**Globe-headed talking robot for the table**

**Who and why**
- A research group studies how people react to propaganda spoken by a machine. It needs a round-headed figure that turns its head and two eyes to a visitor and speaks.
- It will build one a year for its own experiments at fairs and open days.

**What it must do**
- Look at any visitor within a 200° arc, and swing across that arc within 2.5 s.
- Tell a visitor's direction to within 25°.
- Carry its eyes at least 440 mm above the table, each at least 65 mm across, to be seen over the front row.
- Show four full food cans, 65 mm across and 52 mm high, from all sides but out of reach.
- Carry a small coloured sign on its head.

**Limits**
- At most 600 mm high, 450 mm across and 1.5 kg.
- Indoors, dry, eight hours a day.

**Must connect to**
- The group's 5 V, 3 A adapter with a 5.5 × 2.5 mm plug. Average draw 7 W. No mains inside the figure.
- The group's powered loudspeakers, with a 3.5 mm stereo plug.

**Rough handling**
- A hand rests on the head with 30 N, at its edge too. Thumbs press its sensors as hard.
- Visitors twist the head and eyes.
- Somebody will lift the figure by one eye.
- One switch on the figure stops everything. Pressing it with one finger must not tip the figure.

**Upkeep**
- Drives and direction sensors are changed with hand tools, without soldering.

**Cost**
- A middle-priced product: looks and sturdiness count, but the group pays for it itself.

**Maker**
- A small prototype workshop with machine tools, printers and sheet equipment, and the usual outside suppliers for casting, moulding, forming, coating and electronics.

The designer's answer:

**What visitors do to it**

The worst steady loads are 30 N from a hand at the edge of the head and 30 N from a thumb on a sensor. The head comes out 97 mm in radius, so the hand puts 30 × 0.097 = 2.9 N m on the neck. The thumb pushes sideways 325 mm up, which makes 4.4 N m at the neck's clamp. Lifting the loose figure by one eye puts its whole weight, 1.25 kg or 12 N, on one stalk. The switch is the third case: a light figure with a high head tips easily, and that sets the width of the foot.

**A foot that shows the cans and stands up to the switch**

A clear dome keeps the cans visible and out of reach, and carries the head too. A cage would hide part of the labels.

Four cans in a square fit a circle of 157 mm, so a dome about 170 mm across would cover them. Its feet would stand about 98 mm out. With the switch 293 mm up, a press of about 3.3 N would tip it even at the same weight, and a light rocker needs 3 N. That is too close. I make the dome 330 mm across with a 368 mm brim, on eight pads at radius 178. The nearest tipping line is then 164 mm out, and the press that tips it rises to about 5.7 N.

Standing loose, it would still tip at a sideways push of about 4 N at eye height, or 6 N at the sensors. Even 1.5 kg on a 450 mm foot would tip at 14.7 × 225 / 325 = 10 N. So the dome is set over the cans and its brim screwed to the table, through four 4.5 mm holes at radius 175. A 3 mm spacer under each keeps the brim from bending between the pads. The screws, 4 × 20 mm for wood with washers, are packed with the figure. They need a screwdriver and a wooden top, at least 18 mm thick, that may be drilled.

A 30 N pull sideways on an eye makes 30 × 0.49 = 14.7 N m at the table, of which the weight takes 2. If the far screw held the rest alone, 339 mm from the tipping line, it would take 12.7 / 0.339 = 37 N. On a 9.5 mm arm and 28 mm of brim 2 mm thick that is 19 MPa, against about 70 for acrylic.

The dome is acrylic sheet of about 4 mm, stretched to about 2 mm as it is hot-formed over one form, then trimmed and drilled. About 0.19 m² at 2 mm weighs 0.45 kg. The skirt has 3° of draft, and the crown is flat for the neck.

**Eyes on stalks**

The head is a ball of 91 mm radius centred 315 mm up, so its top is at 406 mm. Eyes set in its face would miss 440 mm. Raising the whole head would make tipping worse. Two stalks put the eyes' centres about 490 mm up for little weight.

Each eye is 76 mm across, a bowl and a cap printed in resin with 1.2 mm walls. The stalks are turned aluminium, chromed, with an 11 mm waist and an 8 mm bore. Lifting crosswise by an eye bends the waist with 12 × 82 = 984 N mm. On a section modulus of 94 mm³ that is 10 MPa. The 5.95 mm aluminium shaft, 44 mm from eye centre to bush, sees 26 MPa.

**Sharing the arc between head and eyes**

A head that covers 100° each way alone would need more travel than a small servo gives through a reducing gear. Head and eyes therefore take 60° each way apiece, which adds up to 120°.

**Turning the head round its own cables**

The controller rides in the head with a card player that speaks the messages, so power must come in and sound go out while the head turns. A servo on the neck axis would block their way, and its 4.8 mm output would carry the 2.9 N m. So a hollow steel spindle stands still, and the head turns on it on two 6901 bearings 25 mm apart. Under the hand each takes 2.9 / 0.025 = 116 N. A thumb on a sensor, 118 mm above the lower one, makes 3.5 N m there and puts 142 N on the upper one, about a tenth of such a bearing's static rating of some 1400 N. The spindle, 12 mm outside and 9 mm inside, then sees 31 MPa at the lower bearing, while its steel yields above 300.

A 40-tooth wheel is fixed to the spindle. A micro servo inside the head walks a 30-tooth pinion round it, so 160° of servo gives 120° of head. Module 0.8 with 0.2 mm of extra centre distance gives 28.2 mm. Two dowels hold that distance.

The turning mass is about 0.6 kg. Taken at 90 mm radius, its inertia is 0.005 kg m², and reaching 60°/s in 0.2 s takes 0.026 N m plus friction. The drive gives 0.24 N m at stall, and I rate it at a third of that, 0.08 N m. A pin in an arc slot stops the head at 63°.

**Clamping metal to acrylic**

The spindle clamps sleeve, collar and crown together. Cork washers lie on both faces of the acrylic, and a 60 mm backing washer spreads the load. Two nested disc springs keep about 1160 N as the cork settles. Over the 11.2 mm radius on which the spindle's flange bears, that resists 13 N m before the flange rocks right off. A hand on the head makes 2.9 and a thumb on a sensor 30 × 0.146 = 4.4, but as hard a pull sideways on an eye makes 30 × 0.311 = 9.3, too much for the 6.5 of a single spring. Three pins key the face's direction.

**Turning each eye**

A servo inside the eye would add weight at the top and flex its leads at every turn. Instead each servo sits under its stalk and drives the shaft one to one. An eye of some 30 g needs only about a thousandth of a newton metre plus bush friction, against 0.06 N m rated. A hardened 3 mm pin in a 3.1 mm slot carries the drive. The same pin meets a wall of the frame at 65°.

**Two thin bowls and one frame**

Printed shells would need filling and sanding to look like a painted globe. Spun aluminium, 0.8 mm thick, needs only degreasing and primer before paint, at the price of two spinning forms for one robot.

Thin bowls can't hold boards and servos, so a printed nylon frame lines the upper one. It lies 0.5 mm clear and touches only at its screwed seats, because spinning and printing both scatter. The lower bowl's floor is clamped all round between the hub's flange and a 2 mm ring. The 2.9 N m bends the thin sheet just outside that clamp, which is to be tested.

**Finding the visitor**

Eight ultrasonic rangers stand 42° apart, from 147° on one side of the face to 147° on the other, so the nearest points at most 21° off a visitor between them. They turn with the head, and a fully turned head needs 100 + 60 = 160° on one side. Six would end at 105° and cover the whole 200° arc only while the head is within 26° of straight ahead; eight reach 147 + 21 = 168°. The crest stands 10° off the back, where it is more than 45° off the axis of the ranger beside it. A passive infrared sensor notices that someone has come. Each ranger's board stands between a post of the frame and its own screwed keeper.

**Processes for one robot**

None of our own pieces is moulded or cast. Solid round parts are turned, the two bowls spun, flat metal laser-cut, and the frame, keepers, liner and crest printed in nylon powder. The crest is a hollow roll that holds the yellow sign. Servos, bearings, bushes, rangers, switch and connectors are bought.

**Leads, fuses and the stop**

Both leads climb the dome's inner wall in three tied mounts and pass up the spindle. Its 9 mm bore lets the 8.5 mm plug at the power lead's board end through, so leads are made up on the bench. A slit liner then covers the steel. A slack loop to a clip on the deck takes the head's turn.

The upper head's leads run in one wrapped loom, tied at both ends. The rocker cuts the common 5 V. Each servo has its own resettable fuse, and the controller stops driving one that stalls for half a second. Three servos at 0.4 A, plus about 0.23 A for the rest, make 1.43 A or 7.2 W while all three turn. The controller rests them for 0.25 s after every 2.2 s of turning, a tenth of the time, so the average is at most 0.9 × 1.2 + 0.23 = 1.31 A or 6.6 W.

**Putting it together and opening it**

Hub, bearings, spindle and wheel come first, then the lower bowl and the deck with its servo. This unit is clamped to the dome. The leads, liner and board follow. The upper head is built separately, held over the lower one while five plugs go in, and lowered until its key drops into a notch. Four screws under the flange close it.

For service the same screws let it lift about 80 mm, an estimate. Pulling the five plugs and cutting one cable tie frees it. The neck servo is the slowest to change, since the board covers one of the deck's screws.

**Check against the brief**

- Arc: met, 240° against 200°.
- Swing: met by the set speeds. The head's full 120° takes 2.2 s at 60°/s with its 0.2 s ramps, and the eyes turn twice as fast meanwhile. With one rest of the servos that is 2.45 s against 2.5. The 200° arc itself needs only 200 − 120 = 80° of the head, or about 1.5 s.
- Direction: not yet shown. The spacing gives 21° against 25° at every turn of the head, as the row's 168° covers the 160° that a fully turned head needs. But the beams may leave gaps unless each reaches 21° to either side; to be tested, and narrower beams need more rangers.
- Eyes: met, about 490 mm up and 76 mm across, where 440 and 65 are asked.
- Cans and sign: met with the brim screwed down, as the cans can then be reached only with a screwdriver. The sign is glued in.
- Size and mass: met, about 530 mm high, 368 mm across and an estimated 1.25 kg, within 600 mm, 450 mm and 1.5 kg.
- Supply and sound: connections met, no mains inside. The 6.6 W average is an estimate, too close to the 7 W allowed to count as met. It is to be measured, and above 7 W the servos must rest longer.
- 30 N on head or sensors: spindle and bearings have margin on paper. At the sensors it is missed: the screws keep the figure from tipping, but the crown isn't worked out for the thumb's 4.4 N m. The bowl's floor, the acrylic round the clamp and the sensors' seats are to be tested.
- Lifting by an eye: missed. Stalk and shaft have ample margin under the loose figure's 12 N, and at 30 N sideways they see 26 and 64 MPa, against about 240 at which the aluminium yields. But a figure that is screwed down doesn't come along, so the eye takes the lifter's whole pull. The resin eye, the printed frame and the thin bowl round the stalk's foot are to be tested too.
- Twisting: not shown. The stops are there to take it at the ends of travel, but the wheel's M3 set screw and the nylon walls at the eyes have yet to be worked out for a hand's twist. In between it back-drives the servos' metal gears. To be tested.
- Switch: met. It cuts servos, controller and player together, which silences the loudspeakers too. The rocker needs 3 N, and the screws hold the brim against a jab of more than 5.7 N, which would tip the loose figure.
- Eight-hour days: to be tested, for the servos' wear and heat above all.
- Upkeep: met; these units plug in and are screwed or clamped, though a new servo's lead needs a crimped plug, and an eye servo's lead must be unwrapped from the loom.
- Cost: not costed; workshop and suppliers have to be asked for prices before release.

Held down, the figure no longer gives way to a pull. The crown has to be worked out for the thumb's 4.4 N m and for the 9.3 N m of 30 N on an eye. How hard somebody may lift by an eye has to be settled first, and then the eye, the frame, the bowl, the clamp, the crown and the brim worked out for that pull. The clamp rocks off at 13 / 0.311 = 42 N on an eye.

Weak spots I accept: the gears leave the head about 1.2° of play, and each eye has about 1°. From straight ahead the sign shows only about 20 mm of its 104 mm width; from the side it shows whole.

**Held down, but not yet proof against a pulled eye**

The model that follows has no crown or eye worked out for those pulls. That holds up its release, because acrylic or an eye can break in somebody's hands.

design.py (build123d, millimetres) builds the pieces and their assembly, and ends with product, the parts list, where each made piece names the folder of its shop programs. Its other words: bodies: what moves as one, the first standing still; joins: how the copies of a body hold; joints: a tree, each at 0 in the pose drawn; holds_by: the pair that keeps a setting, or hand, or load; flexible: thin and springy; couples: gears, screws, belts and cables; cables: drawn only; order: each copy with the way it comes from, and how far; show: about six seconds of the product at work; beside: lies by the product; in_place: wound, tied or threaded where it sits; carries: the load of its use; yearly: how many are made in a year; spec: the ratings, loads, sizes and flows of such a product; drives: what moves each axis. Part 1 of 3:

FILE: design.py
"""A talking table robot: a ball head with two stalk eyes, on a clear dome over four cans."""
import math

from build123d import *


# ---- Dome, from the underside of its brim
PAD_D, PAD_H, PAD_R, PAD_COUNT = 10, 3, 178, 8  # clear pads
HOLD_D, HOLD_HOLE, HOLD_R, HOLD_AZS = 10, 4.5, 175, (45, 135, 225, 315)  # spacers and holes for the wood screws into the table, which aren't drawn
DOME_R, DOME_CENTRE, DOME_H, DOME_T = 165, 7, 168, 2
DOME_DRAFT, BRIM_R, BRIM_BEND, CROWN_BEND = 3, 184, 3, 20
CROWN_HOLE = 13
POWER_AZ, AUDIO_AZ, SOCKET_DROP = 78, 85, 2.5  # sockets low in the back wall
POWER_HOLE, AUDIO_HOLE = 12.2, 6.2  # M12 barrel socket 5.5 x 2.5 and 3.5 mm jack
MOUNT_AZ, MOUNT_ELS = 80, (22, 45, 66)  # the power and audio leads are tied to mounts up the back wall
MOUNT_W, MOUNT_BASE, MOUNT_TUNNEL, MOUNT_H = 12.5, 1.5, (3.5, 1.5), 4.2
LEAD_D, LEAD_SQUEEZE = 3, 0.2
TIE_W, TIE_T, TIE_HEAD = 2.5, 1, (5, 4.7, 3.6)  # cable tie 2.5 x 100

# ---- Neck
SOFT_D, SOFT_T = 64, 1.5
BACKING_D, BACKING_T = 60, 3
COLLAR_D, COLLAR_H = 66, 4
RING_D, BEAD_D, WAIST_D, SLEEVE_FOOT_D = 52, 55, 44, 48
SLEEVE_BORE, SLEEVE_MOUTH, SLEEVE_FLOOR, NECK_GAP = 41, 49, 3, 1
SLEEVE_RECESSES = [(45, 4, 10.5), (48, 10.5, 22.5)]  # diameter, from, to: the wall follows the foot and the lower ring
SPINDLE_D, SPINDLE_BORE, SPINDLE_HOLE, SPINDLE_SLIP = 12, 9, 12.2, 11.98  # the leads' plugs pass the bore; bearings and wheel slide on by hand
SPINDLE_TAIL, SPINDLE_THREAD, SPINDLE_FLANGE, SPINDLE_SHANK = 29.5, 18, 23, 15  # M12 x 1
SPINDLE_FLAT, SPINDLE_NUT_T = 5.5, 6  # two ISO 4035 nuts, jammed
LINER_D, LINER_BORE, LINER_FLANGE, LINER_TAIL = 8.7, 7, (12, 2.5), 4  # keeps the leads off the spindle's steel
LINER_SLIT, LINER_SLOT, LINER_BARB, LINER_PLAY = 2, (1.2, 16), (3, 0.4), 0.3
DISC_D, DISC_T, DISC_FREE, DISC_FITTED, DISC_COUNT = 25, 0.7, 1.6, 1, 2  # DIN 2093 C, nested; 0.6 of a turn of the nut gives 2 x 580 N, which stays as the cork sets
DOWEL_D, DOWEL_PRESS = 3, 2.98  # every pin, and the reamed hole that it is pressed into
KEY_PIN_L, KEY_CLEAR = 12, 3.4  # three pins in the collar key the spindle to the dome
SPINDLE_KEY_R, DOME_KEY_R, DOME_KEY_AZ = 9.5, 19, 60  # one stands up behind the spindle, two reach down before it
KEY_NOTCH, KEY_NOTCH_FLOOR, SLEEVE_KEY_HOLE = 3.1, 7.8, 3.2
BEARING_D, BEARING_W, BEARING_PITCH = 24, 6, 25  # 6901
BORE_CLIP_GROOVE, BORE_CLIP_SLOT, BORE_CLIP_T = 25.2, 1.3, 1.2  # DIN 472 24 x 1.2
SHAFT_CLIP_GROOVE, SHAFT_CLIP_SLOT, SHAFT_CLIP_T = 11.5, 1.1, 1  # DIN 471 12 x 1
HUB_D, HUB_H, HUB_LIP, HUB_HOLE, HUB_FLANGE_D, HUB_FLANGE_T = 29, 43, 4, 16, 48, 4
HUB_PCD, HUB_SCREWS = 41, 3
CLAMP_RING_D, CLAMP_RING_T = 47.5, 2  # clamps the lower bowl's floor to the hub all round
DECK_DOWEL_AZ, DECK_DOWEL_L, DECK_DOWEL_IN, DECK_DOWEL_HOLE = 60, 30, 3.5, 3.05  # two dowels in the hub set the gears' centres
STOP_R, STOP_PIN_L, STOP_PIN_IN, STOP_HOLE = 11, 8, 4.5, 5.5
STOP_SLOT, STOP_DEPTH, STOP_ARC = 3.4, 3, 62  # the pin meets the slot's ends at 63 degrees
MODULE, WHEEL_TEETH, PINION_TEETH, GEAR_W, BACKLASH, CENTRE_PLAY = 0.8, 40, 30, 7, 0.1, 0.2
WHEEL_FOOT, WHEEL_BOSS_D, WHEEL_BOSS_H, TOOTH_LEAD = 9, 20, 7, 0.6
PINION_BOSS_D, HORN_POCKET, HORN_PLAY, HORN_WEB = 20, 2, 0.05, 1.5  # pinion and couplings take the servo's own horn in a pocket
M2_CLEAR, M3_CLEAR, INSERT_D, INSERT_L, PILOT = 2.2, 3.4, 4, 4, 1.6

# ---- Head, from its centre: x toward the face, y toward its left eye
HEAD_Z, FACE = 315, -30
BOWL_T, BOWL_BEND = 0.8, 1.6
UPPER_R, FLANGE_R, LIP_H = 91, 97, 4
LIP_BREAK = 0.25  # both corners of the lip's trimmed edge, where fingers carry the head
LOWER_R, LOWER_CENTRE, LOWER_DEPTH, LOWER_FLANGE_R, LOWER_BEND = 90, 4, 81, 94, 8
RANGER_STEP, RANGER_COUNT, RANGER_Z, CAPSULE_D, CAPSULE_PITCH = 42, 8, 10, 10, 15
RANGER_AZS = [RANGER_STEP * (k - (RANGER_COUNT - 1) / 2) for k in range(RANGER_COUNT)]
RANGER_R, RANGER_L, RANGER_W, RANGER_T, CAPSULE_H = 85.5, 32, 15, 1.6, 7
RANGER_PLAY, KEEPER_DEEP, KEEPER_H, KEEPER_POST, KEEPER_BAR = 0.25, 8, 13, 5, 3  # a screwed keeper backs each board
KEEPER_SCREW_X, KEEPER_PILOT_L, KEEPER_CLEAR = -3, 7, 2.4
BEZEL_AT, BEZEL_D, BEZEL_H = (-32, 35), 17, 2.5  # azimuth, elevation
BEZEL_TAIL, SENSOR_D = 9, 10
SLIT, SLIT_DROP = (24, 2.5), 14.5  # under the bezel
LAMP_AT, LAMP_HOLE = (0, 20), 8.2
FACE_SCREWS = [(-12, 31), (12, 31)]
RING_SCREWS = [(az, 15) for az in (-147, -63, 63, 147)]  # each over a ranger
SEAM_SCREWS = [(az, -7.5) for az in (-125, -42, 42, 125)]  # under the flange; they line up one way only
SEAM_KEY, SEAM_KEY_Z, SEAM_KEY_R, SEAM_NOTCH = (5, 2), -3.5, 91.5, (5.6, -4.2)  # a key at the back drops into a notch of the lower bowl
FACE_SCREW_HOLE, SEAM_HOLE, POST_CLEAR, LAMP_CLEAR = 2.6, 3.8, 15, 8.8  # wide, for the scatter of print and spinning
SWITCH_AT, SWITCH_CUT = (-42, -17), (13.5, 8.5)
SWITCH_CORNER = 0.5
FRAME_PLAY, RIB_W, RIB_T, FRAME_RING_R, FRAME_RING_FOOT = 0.5, 8, 2.2, 86, -6  # only the frame's clamped seats touch the bowls
NUT_SEAT, NUT_POCKET, POST_SADDLE = 86.5, 17.4, (24, 48)
SHELF_R, SHELF_T, SHELF_ARC, REAR_SHELF_R = 76.5, 3, 162, 83  # a shelf inside the ring carries keepers and seam lugs
LUG_D, LUG_BACK = 8, 82.5
SERVO_LEG_X = (13, 18)  # the eye servos' front legs
HANGER_W, HANGER_BAR, HANGER_Z = 8, (26, 5), (35, 62)  # the loom is tied under these legs
BRIDGE_W, BRIDGE_T = SERVO_LEG_X[1] - SERVO_LEG_X[0], 2  # what a loom tie goes round
LOOM_D, LOOM_RING, LOOM_BEND_Y, LOOM_OVER = 7, 2.15, 42, 5  # the upper head's twelve leads in one sleeve
LOOM_POST_AT = (-7.5, 11)
ANCHOR_W, ANCHOR_FOOT, ANCHOR_REACH, ANCHOR_HOLE = 9.5, 1.8, 12.5, 3.4  # a screw-on anchor holds the loom's lower tie beside its post
STANDOFF_H, BOARD_STANDOFF_H, DECK_T, DECK_HOLE, DECK_CLEAR = 25, 10, 2, 18, 3.6
DECK_REAR = (21, 12)  # from the neck servo's axis, at the middle and at the sides: the deck covers the horn's sweep
SIGHT_AT, SIGHT_D = (-15.5, 0), 6  # the gears' mesh is seen through the deck
CLAMP_AT, CLAMP_POST_H = (-2, -15.5), 30  # a P-clip on a post takes the pull of the neck's leads
P_CLIP_D, P_CLIP_W, P_CLIP_T, P_CLIP_HOLE, P_CLIP_REACH, P_CLIP_END, P_CLIP_LEGS = 5, 10, 1.2, 4.4, 10.5, 15.5, 2.6  # squeezes the two leads from 6 to 5
BOARD_X, BOARD_W, BOARD_T, BOARD_CORNER = (10, 62), 84, 1.6, 4
BOARD_HOLES = [(x, y) for x in (15, 52) for y in (-36, 36)]
PIN_PITCH, PIN_HOLE, PLUG_TOP = {"XH": 2.5, "ZH": 1.5}, {"XH": 1, "ZH": 0.73}, {"XH": 9.8, "ZH": 5.6}  # JST series
HEADERS = {  # series, ways, x, y, turn
    "power": ("XH", 2, 15, -27, 90), "switch": ("XH", 2, 24.5, -36.5, 0), "neck": ("XH", 3, 15, 4.8, 90), "right eye": ("XH", 3, 15, -17.2, 90), "left eye": ("XH", 3, 15, -6.2, 90),
    "lamp": ("ZH", 2, 44, 36.5, 180), "rangers": ("XH", 4, 33, 36.5, 180), "sensor": ("XH", 3, 34.6, -36.5, 0), "audio": ("ZH", 3, 44.3, -36.5, 0)}

# ---- Micro servo, from the underside of its ears
SERVO_L, SERVO_W, SERVO_EARS, SERVO_EAR_T, SERVO_PITCH, SERVO_AXIS = 22.8, 12.2, 32.3, 2.5, 27.8, 6.1
SERVO_UP, SERVO_DOWN, SERVO_BOSS_H, SPLINE_D, SPLINE_H, SPLINE_TEETH, SPLINE_TAP = 6.8, 15.9, 4, 4.8, 3, 21, 4
SERVO_MID, SPLINE_TOP = SERVO_AXIS - SERVO_L / 2, SERVO_UP + SERVO_BOSS_H + SPLINE_H
SERVO_HOLES = [SERVO_MID - SERVO_PITCH / 2, SERVO_MID + SERVO_PITCH / 2]
SERVO_LEAD = (SERVO_AXIS, 0, 4 - SERVO_DOWN)
HORN_HUB, HORN_ROOT, HORN_TIP, HORN_REACH, HORN_T = 7.2, 5.3, 3, 18, 1.5  # its single-arm horn
SPLINE_IN, SPLINE_BORE, SPLINE_SEAT_D, SPLINE_RIB = 2.5, 4.4, 4.86, 0.26  # the horn's moulded seat
HORN_TOP = SPLINE_TOP + HORN_T

# ---- Eyes; heights run along a post from the head's centre
POST_LEAN, POST_BACK = 15, 3
POST_D, POST_WAIST, POST_TOP = 26, 11, 137
POST_THREAD, BEZEL_HOLE, POST_HOLE, POST_END, POST_BORE = 14, 14.2, 14.4, 82.5, 8  # M14 x 1
FOOT_RECESS, FOOT_RECESS_DEEP = (14.1, 24), 0.7  # the foot stands on its rim
BUSH_FLANGE, BUSH_T, BUSH_L, EYE_COLLAR_D = 12, 1, 6, 12
SHAFT_D, SHAFT_FROM, SHAFT_OVER, DRIVE_PIN_L, DRIVE_PIN_Z = 5.95, 74, 5, 20, 77.5  # the pin stands out backward only
EYE_STOP, STOP_WALL_R, STOP_WALL_Z = 65, (10.7, 14), 75.5  # there the pin meets a wall of the frame, before the servo's own stop
E_CLIP_GROOVE, E_CLIP_T, END_PLAY = 5, 0.7, 0.5  # DIN 6799 5
COUPLING_D, COUPLING_TOP, COUPLING_BORE, COUPLING_DEEP, COUPLING_SLOT, COUPLING_LEAD = 12, 79.5, 7, 8.5, (3.1, 5), 0.5
EYE_Z, EYE_R, EYE_CENTRE, EYE_FACE = 182, 38, 6, 9
CAP_D, CAP_APEX, PUPIL_D, PUPIL_FRONT, PUPIL_T = 63, 30, 16, 30, 4
EYE_WALL, EYE_MOUTH, EYE_COLUMN, EYE_SEAM, PUPIL_SINK = 1.2, 58, 11, 0.4, 1.8
GAZE = {"right eye": -42, "left eye": 42}  # from straight ahead

CREST_AZ, CREST_CENTRE, CREST_R, CREST_D, CREST_ARC, CREST_END = 190, (5, -6), 110, 30, (-4, 67), 13  # clear of the rear rangers' view
CREST_WALL, CREST_LEGS, CREST_SADDLE, CREST_SLOT = 1.2, (16, 46), (22, 9, 15), 7
PLACARD_T = 3
PLACARD_EDGE = [(130, 21), (146, 29), (152, 26), (160, 42), (163, 56), (159, 64), (143, 70), (127, 75), (123, 67)]  # radius, angle

# ---- What stands with it on the table
CAN_D, CAN_H, CAN_BEADS, CAN_BEAD_W = 65, 52, 2, 2
CANS = [(-21, -103), (45, -103), (-35, -13), (31, -13)]
SPEAKER_W, SPEAKER_H, SPEAKER_TOP, GRILLE, GRILLE_Z, KNOB_Z = 64, 128, 30, (46, 80), 81, 17
SPEAKER_DEEP, SPEAKER_BACK = 55, 30
LEFT_SPEAKER, RIGHT_SPEAKER = Pos(-197, -103, 0), Pos(135, -192, 0) * Rot(0, 0, -7)
ADAPTER, ADAPTER_AT = (30, 76, 22), Pos(202, 96, 0)

# ---- Heights and places that follow
CROWN_Z = PAD_H + DOME_H
BACKING_Z = CROWN_Z - DOME_T - SOFT_T - BACKING_T
SLEEVE_Z = CROWN_Z + SOFT_T + COLLAR_H
SLEEVE_H = HEAD_Z - LOWER_DEPTH - NECK_GAP - SLEEVE_Z
SPINDLE_Z = SLEEVE_Z + SLEEVE_FLOOR
HUB_Z = 200
HUB_FLANGE_Z = HEAD_Z - LOWER_DEPTH + BOWL_T - HUB_Z
HUB_SEAT = HUB_LIP + BEARING_PITCH + BEARING_W
WHEEL_Z, WHEEL_H = HUB_Z + HUB_SEAT, WHEEL_FOOT + GEAR_W + WHEEL_BOSS_H
SET_SCREW_Z = WHEEL_H - WHEEL_BOSS_H / 2
SPINDLE_CLIP = WHEEL_Z + WHEEL_H + 0.05 - SPINDLE_Z
SPINDLE_TOP = SPINDLE_CLIP + 2.95
GEAR_CENTRES, RATIO = MODULE * (WHEEL_TEETH + PINION_TEETH) / 2 + CENTRE_PLAY, WHEEL_TEETH / PINION_TEETH
STANDOFF_Z = HUB_Z + HUB_FLANGE_Z + HUB_FLANGE_T - HEAD_Z
DECK_Z = STANDOFF_Z + STANDOFF_H
BOARD_Z = DECK_Z + DECK_T + BOARD_STANDOFF_H
NECK_SERVO_Z = DECK_Z + DECK_T + SERVO_EAR_T
PINION_Z = WHEEL_Z + WHEEL_FOOT - HEAD_Z
PINION_H = NECK_SERVO_Z - HORN_TOP + HORN_POCKET - PINION_Z
COUPLING_H = HORN_POCKET + HORN_WEB + COUPLING_DEEP
EYE_SERVO_Z = COUPLING_TOP - COUPLING_H + HORN_POCKET - HORN_TOP
E_CLIP_Z = POST_END - BUSH_T - END_PLAY - E_CLIP_T
EYE_COLLAR_H = EYE_Z - EYE_R - POST_TOP - BUSH_T
INSIDE_R, LUG_R = UPPER_R - BOWL_T, LOWER_R - BOWL_T
UP, DOWN = (Align.CENTER, Align.CENTER, Align.MIN), (Align.CENTER, Align.CENTER, Align.MAX)
OUTWARD, FLIP = (Align.MIN, Align.CENTER, Align.MIN), Rot(180, 0, 0)


def leg(hypotenuse, other):
    return math.sqrt(hypotenuse**2 - other**2)


def polar(r, angle, centre=(0, 0)):
    return centre[0] + r * math.cos(math.radians(angle)), centre[1] + r * math.sin(math.radians(angle))


HUB_HOLES = [polar(HUB_PCD / 2, 360 * k / HUB_SCREWS) for k in range(HUB_SCREWS)]
DECK_DOWELS = [polar(HUB_PCD / 2, side * DECK_DOWEL_AZ) for side in (-1, 1)]
SPINDLE_KEY, DOME_KEYS = (-SPINDLE_KEY_R, 0), [polar(DOME_KEY_R, side * DOME_KEY_AZ) for side in (-1, 1)]
CROWN_KEYS = [Rot(0, 0, FACE) * Pos(x, y, DOME_H) for x, y in DOME_KEYS]


def radial(az, el, r=0, centre=0):
    """A place on a ball: z points outward, x down the meridian."""
    return Pos(0, 0, centre) * Rot(0, 0, az) * Rot(0, 90 - el, 0) * Pos(0, 0, r)


def post_place(side):
    """z along the post of the right (-1) or left (1) eye."""
    return Rot(0, -POST_BACK, 0) * Rot(-side * POST_LEAN, 0, 0)


def ranger_place(az):
    """The front of a ranger's board: z outward, y along the flange."""
    return radial(az, 0, RANGER_R, RANGER_Z)


def socket_place(az):
    """The outside of the dome's skirt, z outward."""
    return radial(az, DOME_DRAFT, DOME_R, DOME_CENTRE) * Pos(SOCKET_DROP, 0, 0)


def header_place(name):
    x, y, turn = HEADERS[name][2:]
    return Pos(x, y, BOARD_T) * Rot(0, 0, turn)


def header_pins(series, ways):
    return [(PIN_PITCH[series] * (k - (ways - 1) / 2), 0) for k in range(ways)]


def section(corners, plane=Plane.XZ):
    """Half section through corners (r, z); a third size rounds that corner, a fourth curves the side that leads to it."""
    with BuildSketch(plane) as sketch:
        with BuildLine():
            for a, b in zip(corners[-1:] + corners[:-1], corners):
                RadiusArc(a[:2], b[:2], b[3]) if len(b) > 3 else Line(a[:2], b[:2])
        make_face()
        for r, z, radius, *_ in (c for c in corners if len(c) > 2 and c[2]):
            fillet(sketch.vertices().sort_by_distance((r, z, 0))[0], radius)
    return sketch.sketch


def gear_outline(teeth):
    """Involute teeth of 20 degrees, the first on +x."""
    pitch = MODULE * teeth / 2
    base, root, tip = pitch * math.cos(math.radians(20)), pitch - 1.25 * MODULE, pitch + MODULE
    involute = lambda r: leg(max(r, base), base) / base - math.acos(base / max(r, base))
    half = lambda r: math.degrees((math.pi * MODULE / 2 - BACKLASH) / (2 * pitch) + involute(pitch) - involute(r))
    with BuildSketch() as sketch:
        with BuildLine():
            for k in range(teeth):
                mid = 360 * k / teeth
                rising, falling = ([polar(r, mid + way * half(r)) for r in (root, pitch, tip)] for way in (-1, 1))
                ThreePointArc(*rising)
                RadiusArc(rising[2], falling[2], -tip)
                ThreePointArc(*falling)
                RadiusArc(falling[0], polar(root, mid + 360 / teeth - half(root)), -root)
        make_face()
    return sketch.sketch


def tooth_lead(teeth, z, inward):
    """Half section of the chamfer on the teeth's ends at that height."""
    tip = MODULE * (teeth + 2) / 2
    return section([(tip - 2 * TOOTH_LEAD, z - inward * TOOTH_LEAD), (tip + TOOTH_LEAD, z - inward * TOOTH_LEAD), (tip + TOOTH_LEAD, z + 2 * inward * TOOTH_LEAD)])


def horn_flank(grow=0):
    """Root and tip of one side of the horn's arm, which lies along -x."""
    return (0, HORN_ROOT / 2 + grow), (HORN_TIP / 2 - HORN_REACH, HORN_TIP / 2 + grow)


def horn_outline(z, grow=0):
    root, tip = horn_flank(grow)
    with BuildSketch(Plane.XY.offset(z)) as outline:
        Circle(HORN_HUB / 2 + grow)
        Polygon(root, tip, (tip[0], -tip[1]), (0, -root[1]), align=None)
        with Locations((tip[0], 0)):
            Circle(tip[1])
    return outline.sketch


# ======== Dome and neck
def dome_wall(inset):
    """Crown, ball and drafted skirt, so far inside the outer face."""
    r, top = DOME_R - inset, DOME_H - inset
    shoulder = polar(r, DOME_DRAFT, (0, DOME_CENTRE))
    foot = shoulder[0] + (shoulder[1] - DOME_T + inset) * math.tan(math.radians(DOME_DRAFT))
    return [(0, top), (leg(r, top - DOME_CENTRE), top, CROWN_BEND - inset), (*shoulder, 0, r), (foot, DOME_T - inset, BRIM_BEND + inset)]


def make_dome():
    with BuildPart() as dome:
        revolve(section(dome_wall(0) + [(BRIM_R, DOME_T), (BRIM_R, 0), (0, 0)]), Axis.Z)
        revolve(section(dome_wall(DOME_T) + [(BRIM_R + 1, 0), (BRIM_R + 1, -1), (0, -1)]), Axis.Z, mode=Mode.SUBTRACT)
        with Locations((0, 0, DOME_H)):
            Hole(CROWN_HOLE / 2, 2 * DOME_T)
        with Locations(*CROWN_KEYS):
            Hole(KEY_CLEAR / 2, 2 * DOME_T)
        with Locations(*[(*polar(HOLD_R, az), DOME_T) for az in HOLD_AZS]):
            Hole(HOLD_HOLE / 2, 2 * DOME_T)
        for az, d in ((POWER_AZ, POWER_HOLE), (AUDIO_AZ, AUDIO_HOLE)):
            with Locations(socket_place(az)):
                Cylinder(d / 2, 4 * DOME_T, mode=Mode.SUBTRACT)
    return dome.part


def washer(outside, hole, thick, spots=(), spot_d=0):
    with BuildPart() as disc:
        with BuildSketch():
            Circle(outside / 2)
            Circle(hole / 2, mode=Mode.SUBTRACT)
            for spot in spots:
                with Locations(spot):
                    Circle(spot_d / 2, mode=Mode.SUBTRACT)
        extrude(amount=thick)
    return disc.part


def make_soft_washer():
    return washer(SOFT_D, CROWN_HOLE, SOFT_T, DOME_KEYS, KEY_CLEAR)


def make_backing_washer():
    return washer(BACKING_D, CROWN_HOLE, BACKING_T, DOME_KEYS, KEY_CLEAR)


COLLAR_OUTSIDE = [(COLLAR_D / 2 - 0.3, 0), (COLLAR_D / 2, 0.3), (COLLAR_D / 2, COLLAR_H, 1.5), (COLLAR_D / 2 - 2, COLLAR_H)]


def make_collar():
    with BuildPart() as collar:
        revolve(section([(0, 0), *COLLAR_OUTSIDE, (0, COLLAR_H)]), Axis.Z)
        with Locations((0, 0, COLLAR_H)):
            Hole(SPINDLE_HOLE / 2)
            with Locations(SPINDLE_KEY, *DOME_KEYS):
                Hole(DOWEL_PRESS / 2)
    return collar.part


SLEEVE_OUTSIDE = [(SLEEVE_FOOT_D / 2, 0), (SLEEVE_FOOT_D / 2, 7, 2), (RING_D / 2, 10, 4), (RING_D / 2, 23, 5), (WAIST_D / 2, 28, 2),
                  (WAIST_D / 2, 36, 2), (BEAD_D / 2, 41.5, 3), (BEAD_D / 2, 45, 3), (RING_D / 2, 47, 2), (RING_D / 2, SLEEVE_H - 0.5), (RING_D / 2 - 0.5, SLEEVE_H)]
SLEEVE_INSIDE = [(SLEEVE_MOUTH / 2, SLEEVE_H), (SLEEVE_MOUTH / 2, 42), (SLEEVE_BORE / 2, 37),
                 (SLEEVE_BORE / 2, SLEEVE_FLOOR, 1), (SPINDLE_HOLE / 2, SLEEVE_FLOOR)]  # the mouth hides the hub's screw heads


def make_neck_sleeve():
    with BuildPart() as sleeve:
        revolve(section([(SPINDLE_HOLE / 2, 0), *SLEEVE_OUTSIDE, *SLEEVE_INSIDE]), Axis.Z)
        for d, start, end in SLEEVE_RECESSES:
            with Locations((0, 0, start)):
                Cylinder(d / 2, end - start, align=UP, mode=Mode.SUBTRACT)
        with Locations((*SPINDLE_KEY, SLEEVE_FLOOR)):
            Hole(SLEEVE_KEY_HOLE / 2, SLEEVE_FLOOR)
    return sleeve.part


SPINDLE_SEAT = HUB_Z + HUB_LIP - SPINDLE_Z
SPINDLE_BELOW = [(SPINDLE_D / 2 - 0.7, -SPINDLE_TAIL), (SPINDLE_D / 2, 0.7 - SPINDLE_TAIL), (SPINDLE_D / 2, 0), (SPINDLE_FLANGE / 2 - 0.3, 0), (SPINDLE_FLANGE / 2, 0.3)]
SPINDLE_ABOVE = [(SPINDLE_FLANGE / 2, 2.7), (SPINDLE_FLANGE / 2 - 0.3, 3), (SPINDLE_SHANK / 2, 3, 1), (SPINDLE_SHANK / 2, SPINDLE_SEAT),
                 (SPINDLE_SLIP / 2, SPINDLE_SEAT), (SPINDLE_SLIP / 2, SPINDLE_TOP - 0.5), (SPINDLE_SLIP / 2 - 0.5, SPINDLE_TOP)]
SPINDLE_FLAT_Z, SPINDLE_FLAT_W, SPINDLE_MOUTH = WHEEL_Z + SET_SCREW_Z - SPINDLE_Z, 5, SPINDLE_BORE + 0.6


def make_spindle():
    with BuildPart() as spindle:
        revolve(section([(0, -SPINDLE_TAIL), *SPINDLE_BELOW, *SPINDLE_ABOVE, (0, SPINDLE_TOP)]), Axis.Z)
        with Locations((0, 0, SPINDLE_TOP), Pos(0, 0, -SPINDLE_TAIL) * FLIP):  # cable way, eased at both mouths
            CounterSinkHole(SPINDLE_BORE / 2, SPINDLE_MOUTH / 2, SPINDLE_TOP, 90)
        with BuildSketch(Plane.XY.offset(SPINDLE_CLIP)):
            Circle(SPINDLE_D)
            Circle(SHAFT_CLIP_GROOVE / 2, mode=Mode.SUBTRACT)
        extrude(amount=SHAFT_CLIP_SLOT, mode=Mode.SUBTRACT)
        with Locations((-SPINDLE_FLAT - 1, 0, SPINDLE_FLAT_Z)):
            Box(2, SPINDLE_D, SPINDLE_FLAT_W, mode=Mode.SUBTRACT)
        with Locations((-KEY_NOTCH_FLOOR, 0, 0)):  # for the collar's key pin
            Box(SPINDLE_FLANGE, KEY_NOTCH, KEY_PIN_L, align=(Align.MAX, Align.CENTER, Align.CENTER), mode=Mode.SUBTRACT)
    return spindle.part


LINER_TOP, LINER_END = SPINDLE_TOP + LINER_FLANGE[1], -SPINDLE_TAIL - LINER_TAIL


def make_spindle_liner():
    """Slit, so that it goes over the leads once their plugs are through."""
    bore, outside, flange, catch = LINER_BORE / 2, LINER_D / 2, LINER_FLANGE[0] / 2, -SPINDLE_TAIL - LINER_PLAY
    with BuildPart() as liner:
        revolve(section([(bore, LINER_END, 0.6), (outside, LINER_END), (outside, SPINDLE_TOP), (flange, SPINDLE_TOP), (flange, LINER_TOP), (bore, LINER_TOP, 2)]), Axis.Z)
        with BuildSketch(Plane.XY.offset(LINER_END), mode=Mode.PRIVATE) as cheeks:
            Rectangle(LINER_BARB[0], LINER_FLANGE[0])
        bead = revolve(section([(outside - 0.2, LINER_END), (outside, LINER_END), (SPINDLE_BORE / 2 + LINER_BARB[1], catch - 0.8), (SPINDLE_BORE / 2 + LINER_BARB[1], catch), (outside - 0.2, catch)]), Axis.Z, mode=Mode.PRIVATE)
        add((bead & extrude(cheeks.sketch, LINER_TAIL, mode=Mode.PRIVATE)).solids())
        with Locations((0, 0, LINER_END)):
            Box(LINER_FLANGE[0], LINER_SLIT, LINER_TOP - LINER_END, align=OUTWARD, mode=Mode.SUBTRACT)
            Box(LINER_FLANGE[0], *LINER_SLOT, align=UP, mode=Mode.SUBTRACT)
    return liner.part


HUB_BELOW = [(HUB_D / 2 - 0.5, 0), (HUB_D / 2, 0.5), (HUB_D / 2, HUB_FLANGE_Z), (HUB_FLANGE_D / 2 - 0.3, HUB_FLANGE_Z), (HUB_FLANGE_D / 2, HUB_FLANGE_Z + 0.3)]
HUB_ABOVE = [(HUB_FLANGE_D / 2, HUB_FLANGE_Z + HUB_FLANGE_T - 0.3), (HUB_FLANGE_D / 2 - 0.3, HUB_FLANGE_Z + HUB_FLANGE_T), (HUB_D / 2, HUB_FLANGE_Z + HUB_FLANGE_T, 0.5),
             (HUB_D / 2, HUB_H - 0.5), (HUB_D / 2 - 0.5, HUB_H)]
HUB_INSIDE = [(HUB_HOLE / 2, HUB_SEAT + 0.6), (BEARING_D / 2 - 1.2, HUB_SEAT + 0.6), (BEARING_D / 2 - 1.2, HUB_SEAT), (BEARING_D / 2, HUB_SEAT), (BEARING_D / 2, 0.5), (BEARING_D / 2 + 0.5, 0)]


def make_hub():
    with BuildPart() as hub:
        revolve(section([*HUB_BELOW, *HUB_ABOVE, (HUB_HOLE / 2, HUB_H), *HUB_INSIDE]), Axis.Z)
        with Locations((0, 0, HUB_LIP)):
            Cylinder(BORE_CLIP_GROOVE / 2, BORE_CLIP_SLOT, align=DOWN, mode=Mode.SUBTRACT)
        with Locations(*[(x, y, HUB_FLANGE_Z + HUB_FLANGE_T) for x, y in HUB_HOLES]):
            Hole(M3_CLEAR / 2, HUB_FLANGE_T)
        with Locations(*[(x, y, HUB_FLANGE_Z + HUB_FLANGE_T) for x, y in DECK_DOWELS]):
            Hole(DOWEL_PRESS / 2, HUB_FLANGE_T)
        with Locations((STOP_R, 0, HUB_H)):
            Hole(DOWEL_PRESS / 2, STOP_HOLE)
    return hub.part


OUTER_SPACER, INNER_SPACER, SPACER_L = (BEARING_D - 0.1, 21), (SPINDLE_SHANK, SPINDLE_HOLE), BEARING_PITCH - BEARING_W  # outside and bore


def spacer(outside, bore):
    with BuildPart() as tube:
        Cylinder(outside / 2, SPACER_L, align=UP)
        chamfer(tube.edges().filter_by(GeomType.CIRCLE), 0.3)
        Hole(bore / 2)
    return tube.part


def make_bearing_spacer():
    return spacer(*OUTER_SPACER)


def make_inner_spacer():
    return spacer(*INNER_SPACER)


def make_fixed_wheel():
    with BuildPart() as wheel:
        Cylinder(SPINDLE_SHANK / 2, WHEEL_FOOT, align=UP)  # bears on the upper inner ring
        extrude(Pos(0, 0, WHEEL_FOOT) * gear_outline(WHEEL_TEETH), GEAR_W)
        revolve(tooth_lead(WHEEL_TEETH, WHEEL_FOOT + GEAR_W, -1), Axis.Z, mode=Mode.SUBTRACT)
        with Locations((0, 0, WHEEL_H)):
            Cylinder(WHEEL_BOSS_D / 2, WHEEL_BOSS_H, align=DOWN)
        with Locations((0, 0, WHEEL_H), FLIP):
            CounterSinkHole(SPINDLE_D / 2, SPINDLE_D / 2 + 0.3, WHEEL_H, 90)
        with BuildSketch(Plane.XY.offset(WHEEL_FOOT)):
            with BuildLine(mode=Mode.PRIVATE) as track:
                CenterArc((0, 0), STOP_R, -STOP_ARC, 2 * STOP_ARC)
            SlotArc(track.edge(), STOP_SLOT)
        extrude(amount=STOP_DEPTH, dir=(0, 0, 1), mode=Mode.SUBTRACT)
        with Locations(radial(180, 0, 0, SET_SCREW_Z)):  # M3
            Cylinder(1.5, WHEEL_BOSS_D, align=UP, mode=Mode.SUBTRACT)
    return wheel.part


PINION_SINK = 4.5  # room for the M2 screw's head


def make_pinion():
    with BuildPart() as pinion:
        extrude(gear_outline(PINION_TEETH), GEAR_W)
        revolve(tooth_lead(PINION_TEETH, 0, 1), Axis.Z, mode=Mode.SUBTRACT)
        Cylinder(PINION_BOSS_D / 2, PINION_H, align=UP)
        extrude(horn_outline(PINION_H, HORN_PLAY), -HORN_POCKET, mode=Mode.SUBTRACT)
        with Locations(FLIP):
            CounterBoreHole(M2_CLEAR / 2, PINION_SINK / 2, PINION_H - HORN_POCKET - HORN_WEB)
    return pinion.part


# ======== Head
def upper_wall(inset):
    """Ball, flange and turned-down lip, so far inside the outer face."""
    r = UPPER_R - inset
    return [(0, r), (leg(r, inset), -inset, BOWL_BEND + inset, r), (FLANGE_R - inset, -inset, BOWL_BEND + BOWL_T - inset), (FLANGE_R - inset, -LIP_H)]


def lower_wall(inset):
    """Flat bottom, ball and flange, so far inside the outer face."""
    r, floor, rim = LOWER_R - inset, inset - LOWER_DEPTH, inset - 2 * BOWL_T
    return [(0, floor), (leg(r, LOWER_CENTRE - floor), floor, LOWER_BEND - inset), (leg(r, LOWER_CENTRE - rim), rim, BOWL_BEND + inset, -r), (LOWER_FLANGE_R, rim)]


CAPSULE_HOLE, LOWER_HUB_HOLE = CAPSULE_D + 0.5, HUB_D + 0.6
CAPSULES = [(0, side * CAPSULE_PITCH / 2) for side in (-1, 1)]
UPPER_OPENINGS = {  # places on the outer face, diameter, centres at each place
    "ranger": ([radial(az, 0, leg(UPPER_R, RANGER_Z), RANGER_Z) for az in RANGER_AZS], CAPSULE_HOLE, CAPSULES),
    "post": ([post_place(side) * Pos(0, 0, UPPER_R) for side in (-1, 1)], POST_CLEAR, [(0, 0)]),
    "bezel": ([radial(*BEZEL_AT, UPPER_R)], BEZEL_HOLE, [(0, 0)])}
UPPER_HOLES = [(radial(*LAMP_AT, UPPER_R), LAMP_HOLE), *[(radial(*at, UPPER_R), FACE_SCREW_HOLE) for at in FACE_SCREWS + RING_SCREWS], *[(radial(CREST_AZ, el, UPPER_R), M3_CLEAR) for el in CREST_LEGS]]
LOWER_HOLES = [*[(Pos(x, y, -LOWER_DEPTH) * FLIP, M3_CLEAR) for x, y in HUB_HOLES], *[(radial(*at, LOWER_R, LOWER_CENTRE), SEAM_HOLE) for at in SEAM_SCREWS]]
SWITCH_WINDOW = radial(*SWITCH_AT, LOWER_R, LOWER_CENTRE)


def make_upper_bowl():
    openings = [(place * Pos(*centre), d) for places, d, centres in UPPER_OPENINGS.values() for place in places for centre in centres]
    with BuildPart() as bowl:
        revolve(section(upper_wall(0) + [(0, -LIP_H)]), Axis.Z)
        revolve(section(upper_wall(BOWL_T) + [(0, -2 * LIP_H)]), Axis.Z, mode=Mode.SUBTRACT)
        chamfer(bowl.faces().sort_by(Axis.Z)[0].edges(), LIP_BREAK)
        for place, d in [(Pos(0, 0, UPPER_R), M3_CLEAR), *openings, *UPPER_HOLES]:
            with Locations(place):
                Cylinder(d / 2, 6, mode=Mode.SUBTRACT)
        with BuildSketch(Plane(radial(*BEZEL_AT, UPPER_R))):
            with Locations((SLIT_DROP, 0)):
                SlotOverall(*SLIT, rotation=90)
        extrude(amount=-5, mode=Mode.SUBTRACT)
    return bowl.part


def make_lower_bowl():
    with BuildPart() as bowl:
        revolve(section(lower_wall(0) + [(LOWER_FLANGE_R, 1), (0, 1)]), Axis.Z)
        revolve(section(lower_wall(BOWL_T)[:-1] + [(FLANGE_R, -BOWL_T), (FLANGE_R, 2), (0, 2)]), Axis.Z, mode=Mode.SUBTRACT)
        for place, d in [(Pos(0, 0, -LOWER_DEPTH), LOWER_HUB_HOLE), *LOWER_HOLES]:
            with Locations(place):
                Cylinder(d / 2, 4, mode=Mode.SUBTRACT)
        with BuildSketch(Plane(SWITCH_WINDOW)):
            RectangleRounded(*SWITCH_CUT, SWITCH_CORNER)
        extrude(amount=3, both=True, mode=Mode.SUBTRACT)
        with Locations((-LOWER_R, 0, SEAM_NOTCH[1])):
            Box(12, SEAM_NOTCH[0], 6, align=UP, mode=Mode.SUBTRACT)
    return bowl.part


def make_clamp_ring():
    return washer(CLAMP_RING_D, LOWER_HUB_HOLE, CLAMP_RING_T, HUB_HOLES, M3_CLEAR)


FRAME_R, SPIGOT_R, OVER = INSIDE_R - FRAME_PLAY, LUG_R - FRAME_PLAY, UPPER_R + 3
FRAME_RING_TOP, RANGER_TOP = RANGER_Z - RANGER_W / 2 - RANGER_PLAY, RANGER_Z + RANGER_W / 2
EYE_SERVO_EARS, POST_BOSS_Z = EYE_SERVO_Z + SERVO_EAR_T, NUT_SEAT - 2.5


def half_ball(r):
    return section([(0, r), (r, 0, 0, r), (0, 0)])


KEEPER_SCREWS = [(KEEPER_SCREW_X, side * (RANGER_L - KEEPER_POST) / 2) for side in (-1, 1)]


def keeper_place(az):
    """On the shelf, at the back of a ranger's board: x outward."""
    return Rot(0, 0, az) * Pos(RANGER_R - RANGER_T, 0, FRAME_RING_TOP)


def make_ranger_keeper():
    """Two buttresses back the board's ends and leave its sockets free."""
    with BuildPart() as keeper:
        extrude(section([(0, 0, 0.5), (0, KEEPER_H, 0.5), (-KEEPER_BAR, KEEPER_H), (-KEEPER_DEEP, KEEPER_PILOT_L - 1), (-KEEPER_DEEP, 0)]), RANGER_L / 2, both=True)
        with Locations((0, 0, KEEPER_BAR)):
            Box(4 * KEEPER_DEEP, RANGER_L - 2 * KEEPER_POST, KEEPER_H, align=UP, mode=Mode.SUBTRACT)
        with Locations((-KEEPER_DEEP, 0, 0)):
            Box(KEEPER_DEEP - KEEPER_BAR, RANGER_L - 2 * KEEPER_POST, KEEPER_BAR, align=OUTWARD, mode=Mode.SUBTRACT)
        with Locations(*[Pos(x, y, 0) * FLIP for x, y in KEEPER_SCREWS]):
            CounterSinkHole(PILOT / 2, KEEPER_CLEAR / 2, KEEPER_PILOT_L, 90)
    return keeper.part


def frame_ribs():
    """All that lies clear of the upper bowl: ribs, the rangers' front stops, the servos' legs and the eyes' stop walls.."""
    far, near, ears = SERVO_HOLES[0] + 2.1, SERVO_HOLES[1] - 2.1, EYE_SERVO_EARS
    swept, stop_w, (rear, front) = -HORN_REACH - 1.5, CAPSULE_PITCH - CAPSULE_D - 0.8, SERVO_LEG_X
    with BuildPart() as ribs:
        revolve(half_ball(OVER), Axis.Z)
        revolve(half_ball(FRAME_R - RIB_T), Axis.Z, mode=Mode.SUBTRACT)
        with BuildSketch():  # an arch with a saddle under both posts, a rib down the face and a brow across it
            Rectangle(RIB_W, 2 * OVER + 2)
            with Locations((-polar(FRAME_R, POST_BACK)[1], 0)):
                Rectangle(*POST_SADDLE)
            Rectangle(OVER + 1, RIB_W, align=(Align.MIN, Align.CENTER))
            with BuildLine(mode=Mode.PRIVATE) as brow:
                CenterArc((0, 0), polar(FRAME_R - 1, FACE_SCREWS[1][1] + 1)[0], BEZEL_AT[0], FACE_SCREWS[1][0] - BEZEL_AT[0])
            SlotArc(brow.edge(), 6)
        extrude(amount=OVER + 1, dir=(0, 0, 1), mode=Mode.INTERSECT)
        for az, top in [*[(az, RANGER_TOP) for az in RANGER_AZS], *[(az, polar(RANGER_R, el)[1]) for az, el in RING_SCREWS]]:  # springy posts
            with Locations(Rot(0, 0, az) * Pos(RANGER_R, 0, 0.5)):
                Box(OVER - RANGER_R, stop_w, top - 0.5, align=OUTWARD)
        with BuildSketch(Plane.XZ, mode=Mode.PRIVATE) as legs:  # the servo hangs on two legs, which leave room for horn and pin
            Polygon((swept - 4.5, ears), (far, ears), (far, ears + 8), (swept, ears + 8), (swept, NUT_SEAT - 5.5), (swept + 3.5, NUT_SEAT - 2), (rear, NUT_SEAT - 2),
                    (rear, ears + 8), (near, ears + 8), (near, ears), (front, ears), (front, OVER), (swept - 4.5, OVER), align=None)
        with BuildSketch(Plane.XY.offset(STOP_WALL_Z), mode=Mode.PRIVATE) as wall:
            Circle(STOP_WALL_R[1])
            Circle(STOP_WALL_R[0], mode=Mode.SUBTRACT)
            Polygon((0, 0), *[polar(POST_D, 180 + k * EYE_STOP) for k in (-1, 0, 1)], align=None, mode=Mode.SUBTRACT)
            with Locations(*[Rot(0, 0, side * EYE_STOP) for side in (-1, 1)]):
                Rectangle(POST_D, DOWEL_D, align=(Align.MAX, Align.CENTER), mode=Mode.SUBTRACT)
        with Locations(post_place(-1), post_place(1)):
            add(extrude(legs.sketch, 4, both=True, mode=Mode.PRIVATE))
            add(extrude(wall.sketch, POST_BOSS_Z + 1 - STOP_WALL_Z, mode=Mode.PRIVATE))
        revolve(half_ball(FRAME_R), Axis.Z, mode=Mode.INTERSECT)
    return ribs.part


def frame_seats():
    """Bosses that their screws and nuts draw tight to the upper bowl.."""
    bosses = [*[(post_place(side), POST_D + 3, POST_BOSS_Z) for side in (-1, 1)], (radial(*BEZEL_AT), 22, NUT_SEAT), (radial(*LAMP_AT), 14, NUT_SEAT),
              (Location(), 9, INSIDE_R - 7), *[(radial(*at), 5.5, INSIDE_R - 9) for at in FACE_SCREWS + RING_SCREWS]]
    with BuildPart() as seats:
        for place, d, start in bosses:
            with Locations(place * Pos(0, 0, start)):
                Cylinder(d / 2, OVER - start, align=UP)
        revolve(half_ball(INSIDE_R), Axis.Z, mode=Mode.INTERSECT)
    return seats.solids()


def seam_lugs():
    """Each lug is solid with ring and shelf, and stands 0.5 proud of the spigot to seat on the lower bowl.."""
    el = SEAM_SCREWS[0][1]
    rear, middle = polar(LUG_BACK, el, (0, LOWER_CENTRE))
    with BuildPart() as lug:
        with Locations(radial(0, el, LUG_BACK, LOWER_CENTRE)):
            Cylinder(LUG_D / 2, 10, align=UP)
        with Locations((0, 0, LOWER_CENTRE)):
            Sphere(LUG_R, rotation=(0, 0, 180), mode=Mode.INTERSECT)
        extrude(section([(SHELF_R + 2, 0), (rear - 0.5, middle + 2), (rear + 1, middle), (FRAME_RING_R + 1, middle), (FRAME_RING_R + 1, 0)]), LUG_D / 2 - 0.5, both=True)
    return [Rot(0, 0, az) * lug.part for az, _ in SEAM_SCREWS]


HANGER = Rot(0, -POST_BACK, 0) * Pos(sum(SERVO_LEG_X) / 2, 0, HANGER_Z[0])  # the middle of its foot
TIE_SLOT = (TIE_W + 1, TIE_T + 1)


def loom_hanger():
    """A T between the servos' front legs, with a slot for the loom's upper tie.."""
    high = HANGER_Z[1] - HANGER_Z[0]
    with BuildPart() as hanger:
        with BuildSketch(Plane.YZ):
            Rectangle(HANGER_W, high, align=(Align.CENTER, Align.MIN))
            with Locations((0, high)):
                Rectangle(*HANGER_BAR, align=(Align.CENTER, Align.MAX))
            with Locations((0, BRIDGE_T)):
                Rectangle(*TIE_SLOT, align=(Align.CENTER, Align.MIN), mode=Mode.SUBTRACT)
        extrude(amount=BRIDGE_W / 2, both=True)
    return HANGER * hanger.part


def make_head_frame():
    """Lines the upper bowl and carries rangers, posts, eye servos and loom."""
    spigot, under = leg(SPIGOT_R, LOWER_CENTRE - FRAME_RING_FOOT), FRAME_RING_TOP - SHELF_T
    with BuildPart() as frame:
        revolve(section([(SHELF_R, FRAME_RING_TOP), (SPIGOT_R + 0.5, FRAME_RING_TOP), (SPIGOT_R + 0.5, 0.2), (SPIGOT_R - 0.1, -0.4), (spigot + 0.1, FRAME_RING_FOOT + 1),
                         (spigot - 0.9, FRAME_RING_FOOT), (FRAME_RING_R, FRAME_RING_FOOT), (FRAME_RING_R, under, 1.5), (SHELF_R, under)]), Axis.Z)
        with BuildSketch():  # the shelf narrows at the back
            Circle(REAR_SHELF_R)
            Polygon((0, 0), *[polar(2 * OVER, az) for az in (SHELF_ARC, 180, -SHELF_ARC)], align=None, mode=Mode.INTERSECT)
        extrude(amount=2 * SHELF_T, both=True, mode=Mode.SUBTRACT)
        with Locations(Rot(0, 0, 180) * Pos(FRAME_RING_R + 1, 0, SEAM_KEY_Z)):
            Box(SEAM_KEY_R - FRAME_RING_R - 1, *SEAM_KEY, align=OUTWARD)
        add(frame_ribs())
        add(frame_seats())
        add(seam_lugs())
        add(loom_hanger())
        with Locations(*[radial(*at, LUG_R - 3, LOWER_CENTRE) for at in SEAM_SCREWS]):
            Cylinder(INSERT_D / 2, 14, mode=Mode.SUBTRACT)
        with Locations(*[keeper_place(az) * Pos(x, y, 0) for az in RANGER_AZS for x, y in KEEPER_SCREWS]):
            Hole(KEEPER_CLEAR / 2, SHELF_T + 1)
        for side in (-1, 1):
            with BuildSketch(Plane(post_place(side)).offset(NUT_SEAT)):  # the post's nut is set in here with epoxy
                RegularPolygon(NUT_POCKET / 2, 6, major_radius=False)
            extrude(amount=-4, mode=Mode.SUBTRACT)
            with Locations(*[post_place(side) * Pos(x, 0, EYE_SERVO_EARS) for x in SERVO_HOLES]):
                Cylinder(PILOT / 2, 8, align=UP, mode=Mode.SUBTRACT)
        for place, d in [(post_place(-1), POST_HOLE), (post_place(1), POST_HOLE), (radial(*BEZEL_AT), POST_CLEAR), (radial(*LAMP_AT), LAMP_CLEAR), (Location(), INSERT_D),
                         *[(radial(*at), PILOT) for at in FACE_SCREWS + RING_SCREWS]]:
            with Locations(place * Pos(0, 0, OVER)):
                Cylinder(d / 2, 14, align=DOWN, mode=Mode.SUBTRACT)
    return frame.part


def deck_outline():
    """Carries the neck servo behind the spindle and the board before it.."""
    with BuildSketch() as deck:
        front, side = BOARD_HOLES[-1][0] + 4.5, BOARD_HOLES[-1][1] + 4.5
        half = [(front, side), (BOARD_HOLES[0][0] - 6, side), (-16, 26), (-GEAR_CENTRES - DECK_REAR[1], 26), (-GEAR_CENTRES - DECK_REAR[0], 12)]
        Polygon(*half, *[(x, -y) for x, y in reversed(half)], align=None)
        fillet(deck.vertices(), 4.5)
        Circle(DECK_HOLE / 2, mode=Mode.SUBTRACT)
        with Locations((38, 0)):
            RectangleRounded(21, 58, 5, mode=Mode.SUBTRACT)
        with Locations((-GEAR_CENTRES, SERVO_MID)):
            RectangleRounded(SERVO_W + 0.6, SERVO_L + 0.6, 0.5, mode=Mode.SUBTRACT)
        with Locations(*HUB_HOLES, *BOARD_HOLES, CLAMP_AT, LOOM_POST_AT):
            Circle(DECK_CLEAR / 2, mode=Mode.SUBTRACT)
        with Locations(SIGHT_AT):
            Circle(SIGHT_D / 2, mode=Mode.SUBTRACT)
    return deck.sketch


DECK_TAPS = [(-GEAR_CENTRES, y) for y in SERVO_HOLES]  # M2


def make_deck():
    with BuildPart() as deck:
        extrude(deck_outline(), DECK_T)
        with Locations(*DECK_TAPS):
            Hole(1)
        with Locations(*DECK_DOWELS):
            Hole(DECK_DOWEL_HOLE / 2)
    return deck.part


def make_controller_board():
    with BuildPart() as board:
        with BuildSketch():
            with Locations((sum(BOARD_X) / 2, 0)):
                RectangleRounded(BOARD_X[1] - BOARD_X[0], BOARD_W, BOARD_CORNER)
            with Locations(*BOARD_HOLES):
                Circle(1.6, mode=Mode.SUBTRACT)
            for series, ways, x, y, turn in HEADERS.values():
                with Locations(Location((x, y, 0), turn)):
                    with Locations(*header_pins(series, ways)):
                        Circle(PIN_HOLE[series] / 2, mode=Mode.SUBTRACT)
        extrude(amount=BOARD_T)
    return board.part


BEZEL_SEAT, POST_SEAT = leg(UPPER_R, BEZEL_HOLE / 2), leg(UPPER_R, FOOT_RECESS[1] / 2)  # where they bear on the bowl
THREAD_RELIEF = (POST_THREAD - 1.4, 2)  # diameter, width
BEZEL_BELOW = [(POST_THREAD / 2 - 0.8, -BEZEL_TAIL), (POST_THREAD / 2, 0.8 - BEZEL_TAIL), (POST_THREAD / 2, 0), (BEZEL_D / 2, 0)]
BEZEL_ABOVE = [(BEZEL_D / 2, BEZEL_H, 1.8), (SENSOR_D / 2 + 1, BEZEL_H)]


def relief(z):
    with BuildSketch(Plane.XY.offset(z)) as ring:
        Circle(POST_THREAD / 2 + 0.5)
        Circle(THREAD_RELIEF[0] / 2, mode=Mode.SUBTRACT)
    return ring.sketch


def make_face_bezel():
    with BuildPart() as bezel:
        revolve(section([(0, -BEZEL_TAIL), *BEZEL_BELOW, *BEZEL_ABOVE, (0, BEZEL_H)]), Axis.Z)
        extrude(relief(0), -THREAD_RELIEF[1], mode=Mode.SUBTRACT)
        with Locations((0, 0, BEZEL_H), Pos(0, 0, -BEZEL_TAIL) * FLIP):  # the rear cone catches the lens's rim
            CounterSinkHole(SENSOR_D / 2, SENSOR_D / 2 + 0.5, counter_sink_angle=90)
    return bezel.part


def crest_band(inner, outer, start, end):
    """A piece of a ring in the crest's plane."""
    return section([polar(inner, start, CREST_CENTRE), polar(outer, start, CREST_CENTRE), (*polar(outer, end, CREST_CENTRE), 0, -outer),
                    polar(inner, end, CREST_CENTRE), (*polar(inner, start + 1, CREST_CENTRE), 0, inner)])

def crest_roll(inset):
    trim = math.degrees(inset / CREST_R)
    with BuildPart() as roll:
        with BuildSketch(Plane(Pos(CREST_CENTRE[0], 0, CREST_CENTRE[1]) * Rot(0, -CREST_ARC[0] - trim, 0))):
            with Locations((CREST_R, 0)):
                Circle(CREST_D / 2 - inset)
        revolve(axis=Axis((CREST_CENTRE[0], 0, CREST_CENTRE[1]), (0, -1, 0)), revolution_arc=CREST_ARC[1] - CREST_ARC[0] - 2 * trim)
        fillet([e for f in roll.faces().filter_by(GeomType.PLANE) for e in f.edges()], CREST_END - inset)
    return roll.part


SLOT_FLOOR = CREST_R + CREST_D / 2 - CREST_SLOT
SLOT_ARC = (PLACARD_EDGE[0][1], CREST_ARC[1] - 4)


def crest_saddles(grow):
    """Two wide feet stand on the bowl.."""
    wide, long, high = (size + grow for size in CREST_SADDLE)
    with BuildPart() as saddles:
        with BuildSketch(*[Plane(radial(0, el, UPPER_R - 2)) for el in CREST_LEGS]):
            SlotOverall(wide, long, rotation=90)
        extrude(amount=high)
    return saddles.part


def make_crest():
    with BuildPart() as room:
        add(crest_roll(CREST_WALL))
        extrude(crest_band(SLOT_FLOOR - CREST_WALL, CREST_R + CREST_D, SLOT_ARC[0] - 1, CREST_ARC[1] + 2), PLACARD_T / 2 + 1.5, both=True, mode=Mode.SUBTRACT)
        add(crest_saddles(1), mode=Mode.SUBTRACT)
    with BuildPart() as crest:
        add(crest_roll(0))
        add(crest_saddles(0))
        add(room.part, mode=Mode.SUBTRACT)
        Sphere(UPPER_R, rotation=(0, 0, 180), mode=Mode.SUBTRACT)
        extrude(crest_band(SLOT_FLOOR, CREST_R + CREST_D, SLOT_ARC[0] - 0.1, CREST_ARC[1] + 2), PLACARD_T / 2 + 0.3, both=True, mode=Mode.SUBTRACT)
        with Locations(*[radial(0, el, UPPER_R - 1) for el in CREST_LEGS]):
            Cylinder(INSERT_D / 2, 8, align=UP, mode=Mode.SUBTRACT)
        with Locations(*[radial(0, el, UPPER_R + 8) for el in (5, 31)]):  # powder runs out here
            Cylinder(2.5, 12, mode=Mode.SUBTRACT)
    return crest.part


def placard_outline():
    edge = [polar(r, angle, CREST_CENTRE) for r, angle in PLACARD_EDGE]
    foot = [polar(SLOT_FLOOR + 0.05, angle, CREST_CENTRE) for angle in (PLACARD_EDGE[-1][1], SLOT_ARC[0])]
    with BuildSketch() as placard:
        with BuildLine():
            Polyline(foot[1], *edge[:3])
            ThreePointArc(*edge[2:5])
            ThreePointArc(*edge[4:7])
            Polyline(*edge[6:], foot[0])
            RadiusArc(*foot, SLOT_FLOOR + 0.05)
        make_face()
        fillet([placard.vertices().sort_by_distance((*edge[k], 0))[0] for k in (1, 2, 7)], 1)
    return placard.sketch


def make_placard():
    with BuildPart() as placard:
        extrude(placard_outline(), PLACARD_T, dir=(0, 0, 1))
    return placard.part


# ======== Eyes
POST_BELOW = [(POST_THREAD / 2 - 0.8, POST_END), (POST_THREAD / 2, POST_END + 0.8), (POST_THREAD / 2, POST_SEAT), (POST_D / 2, POST_SEAT)]
POST_ABOVE = [(POST_D / 2, 95, 2.5), (POST_WAIST / 2, 97, 4), (POST_WAIST / 2, 124, 12), (POST_D / 2, 133, 3), (POST_D / 2, POST_TOP, 2), (POST_D / 2 - 3, POST_TOP)]


def make_eye_post():
    with BuildPart() as post:
        revolve(section([(0, POST_END), *POST_BELOW, *POST_ABOVE, (0, POST_TOP)]), Axis.Z)
        extrude(relief(POST_SEAT), -THREAD_RELIEF[1], mode=Mode.SUBTRACT)
        with BuildSketch(Plane.XY.offset(POST_SEAT)):
            Circle(FOOT_RECESS[1] / 2)
            Circle(FOOT_RECESS[0] / 2, mode=Mode.SUBTRACT)
        extrude(amount=FOOT_RECESS_DEEP, mode=Mode.SUBTRACT)
        with Locations((0, 0, POST_TOP), Pos(0, 0, POST_END) * FLIP):
            CounterSinkHole(POST_BORE / 2, POST_BORE / 2 + 0.4, POST_TOP - POST_END, 90)
    return post.part


def make_eye_shaft():
    with BuildPart() as shaft:
        with Locations((0, 0, SHAFT_FROM)):
            Cylinder(SHAFT_D / 2, EYE_Z + SHAFT_OVER - SHAFT_FROM, align=UP)
        chamfer(shaft.edges().filter_by(GeomType.CIRCLE), 0.5)
        with BuildSketch(Plane.XY.offset(E_CLIP_Z - 0.05)):
            Circle(SHAFT_D)
            Circle(E_CLIP_GROOVE / 2, mode=Mode.SUBTRACT)
        extrude(amount=E_CLIP_T + 0.05, mode=Mode.SUBTRACT)
        for z, d in ((DRIVE_PIN_Z, DOWEL_PRESS), (EYE_Z, 3)):  # drive pin; M3 for the pupil's screw
            with Locations(radial(0, 0, 0, z)):
                Cylinder(d / 2, 2 * SHAFT_D, mode=Mode.SUBTRACT)
    return shaft.part


def make_eye_coupling():
    """Sits on the servo's horn."""
    side, floor = COUPLING_SLOT[0] / 2, COUPLING_H - COUPLING_SLOT[1]
    flank = [(side, floor), (side, COUPLING_H - COUPLING_LEAD), (side + COUPLING_LEAD, COUPLING_H)]
    with BuildPart() as coupling:
        Cylinder(COUPLING_D / 2, COUPLING_H, align=UP)
        with Locations((0, 0, COUPLING_H)):
            CounterBoreHole(M2_CLEAR / 2, COUPLING_BORE / 2, COUPLING_DEEP)
            CounterSinkHole(COUPLING_BORE / 2, COUPLING_BORE / 2 + COUPLING_LEAD, 1, 90)
        with BuildSketch(Plane.YZ):
            Polygon(*flank, *[(-y, z) for y, z in reversed(flank)], align=None)
        extrude(amount=-COUPLING_D, mode=Mode.SUBTRACT)
        extrude(horn_outline(0, HORN_PLAY), HORN_POCKET, mode=Mode.SUBTRACT)
    return coupling.part


EYE_BORE, COLUMN_BORE = 6.1, 6.3


def make_eye_collar():
    with BuildPart() as collar:
        Cylinder(EYE_COLLAR_D / 2, EYE_COLLAR_H, align=UP)
        chamfer(collar.edges().filter_by(GeomType.CIRCLE), 0.3)
        Hole(EYE_BORE / 2)
    return collar.part
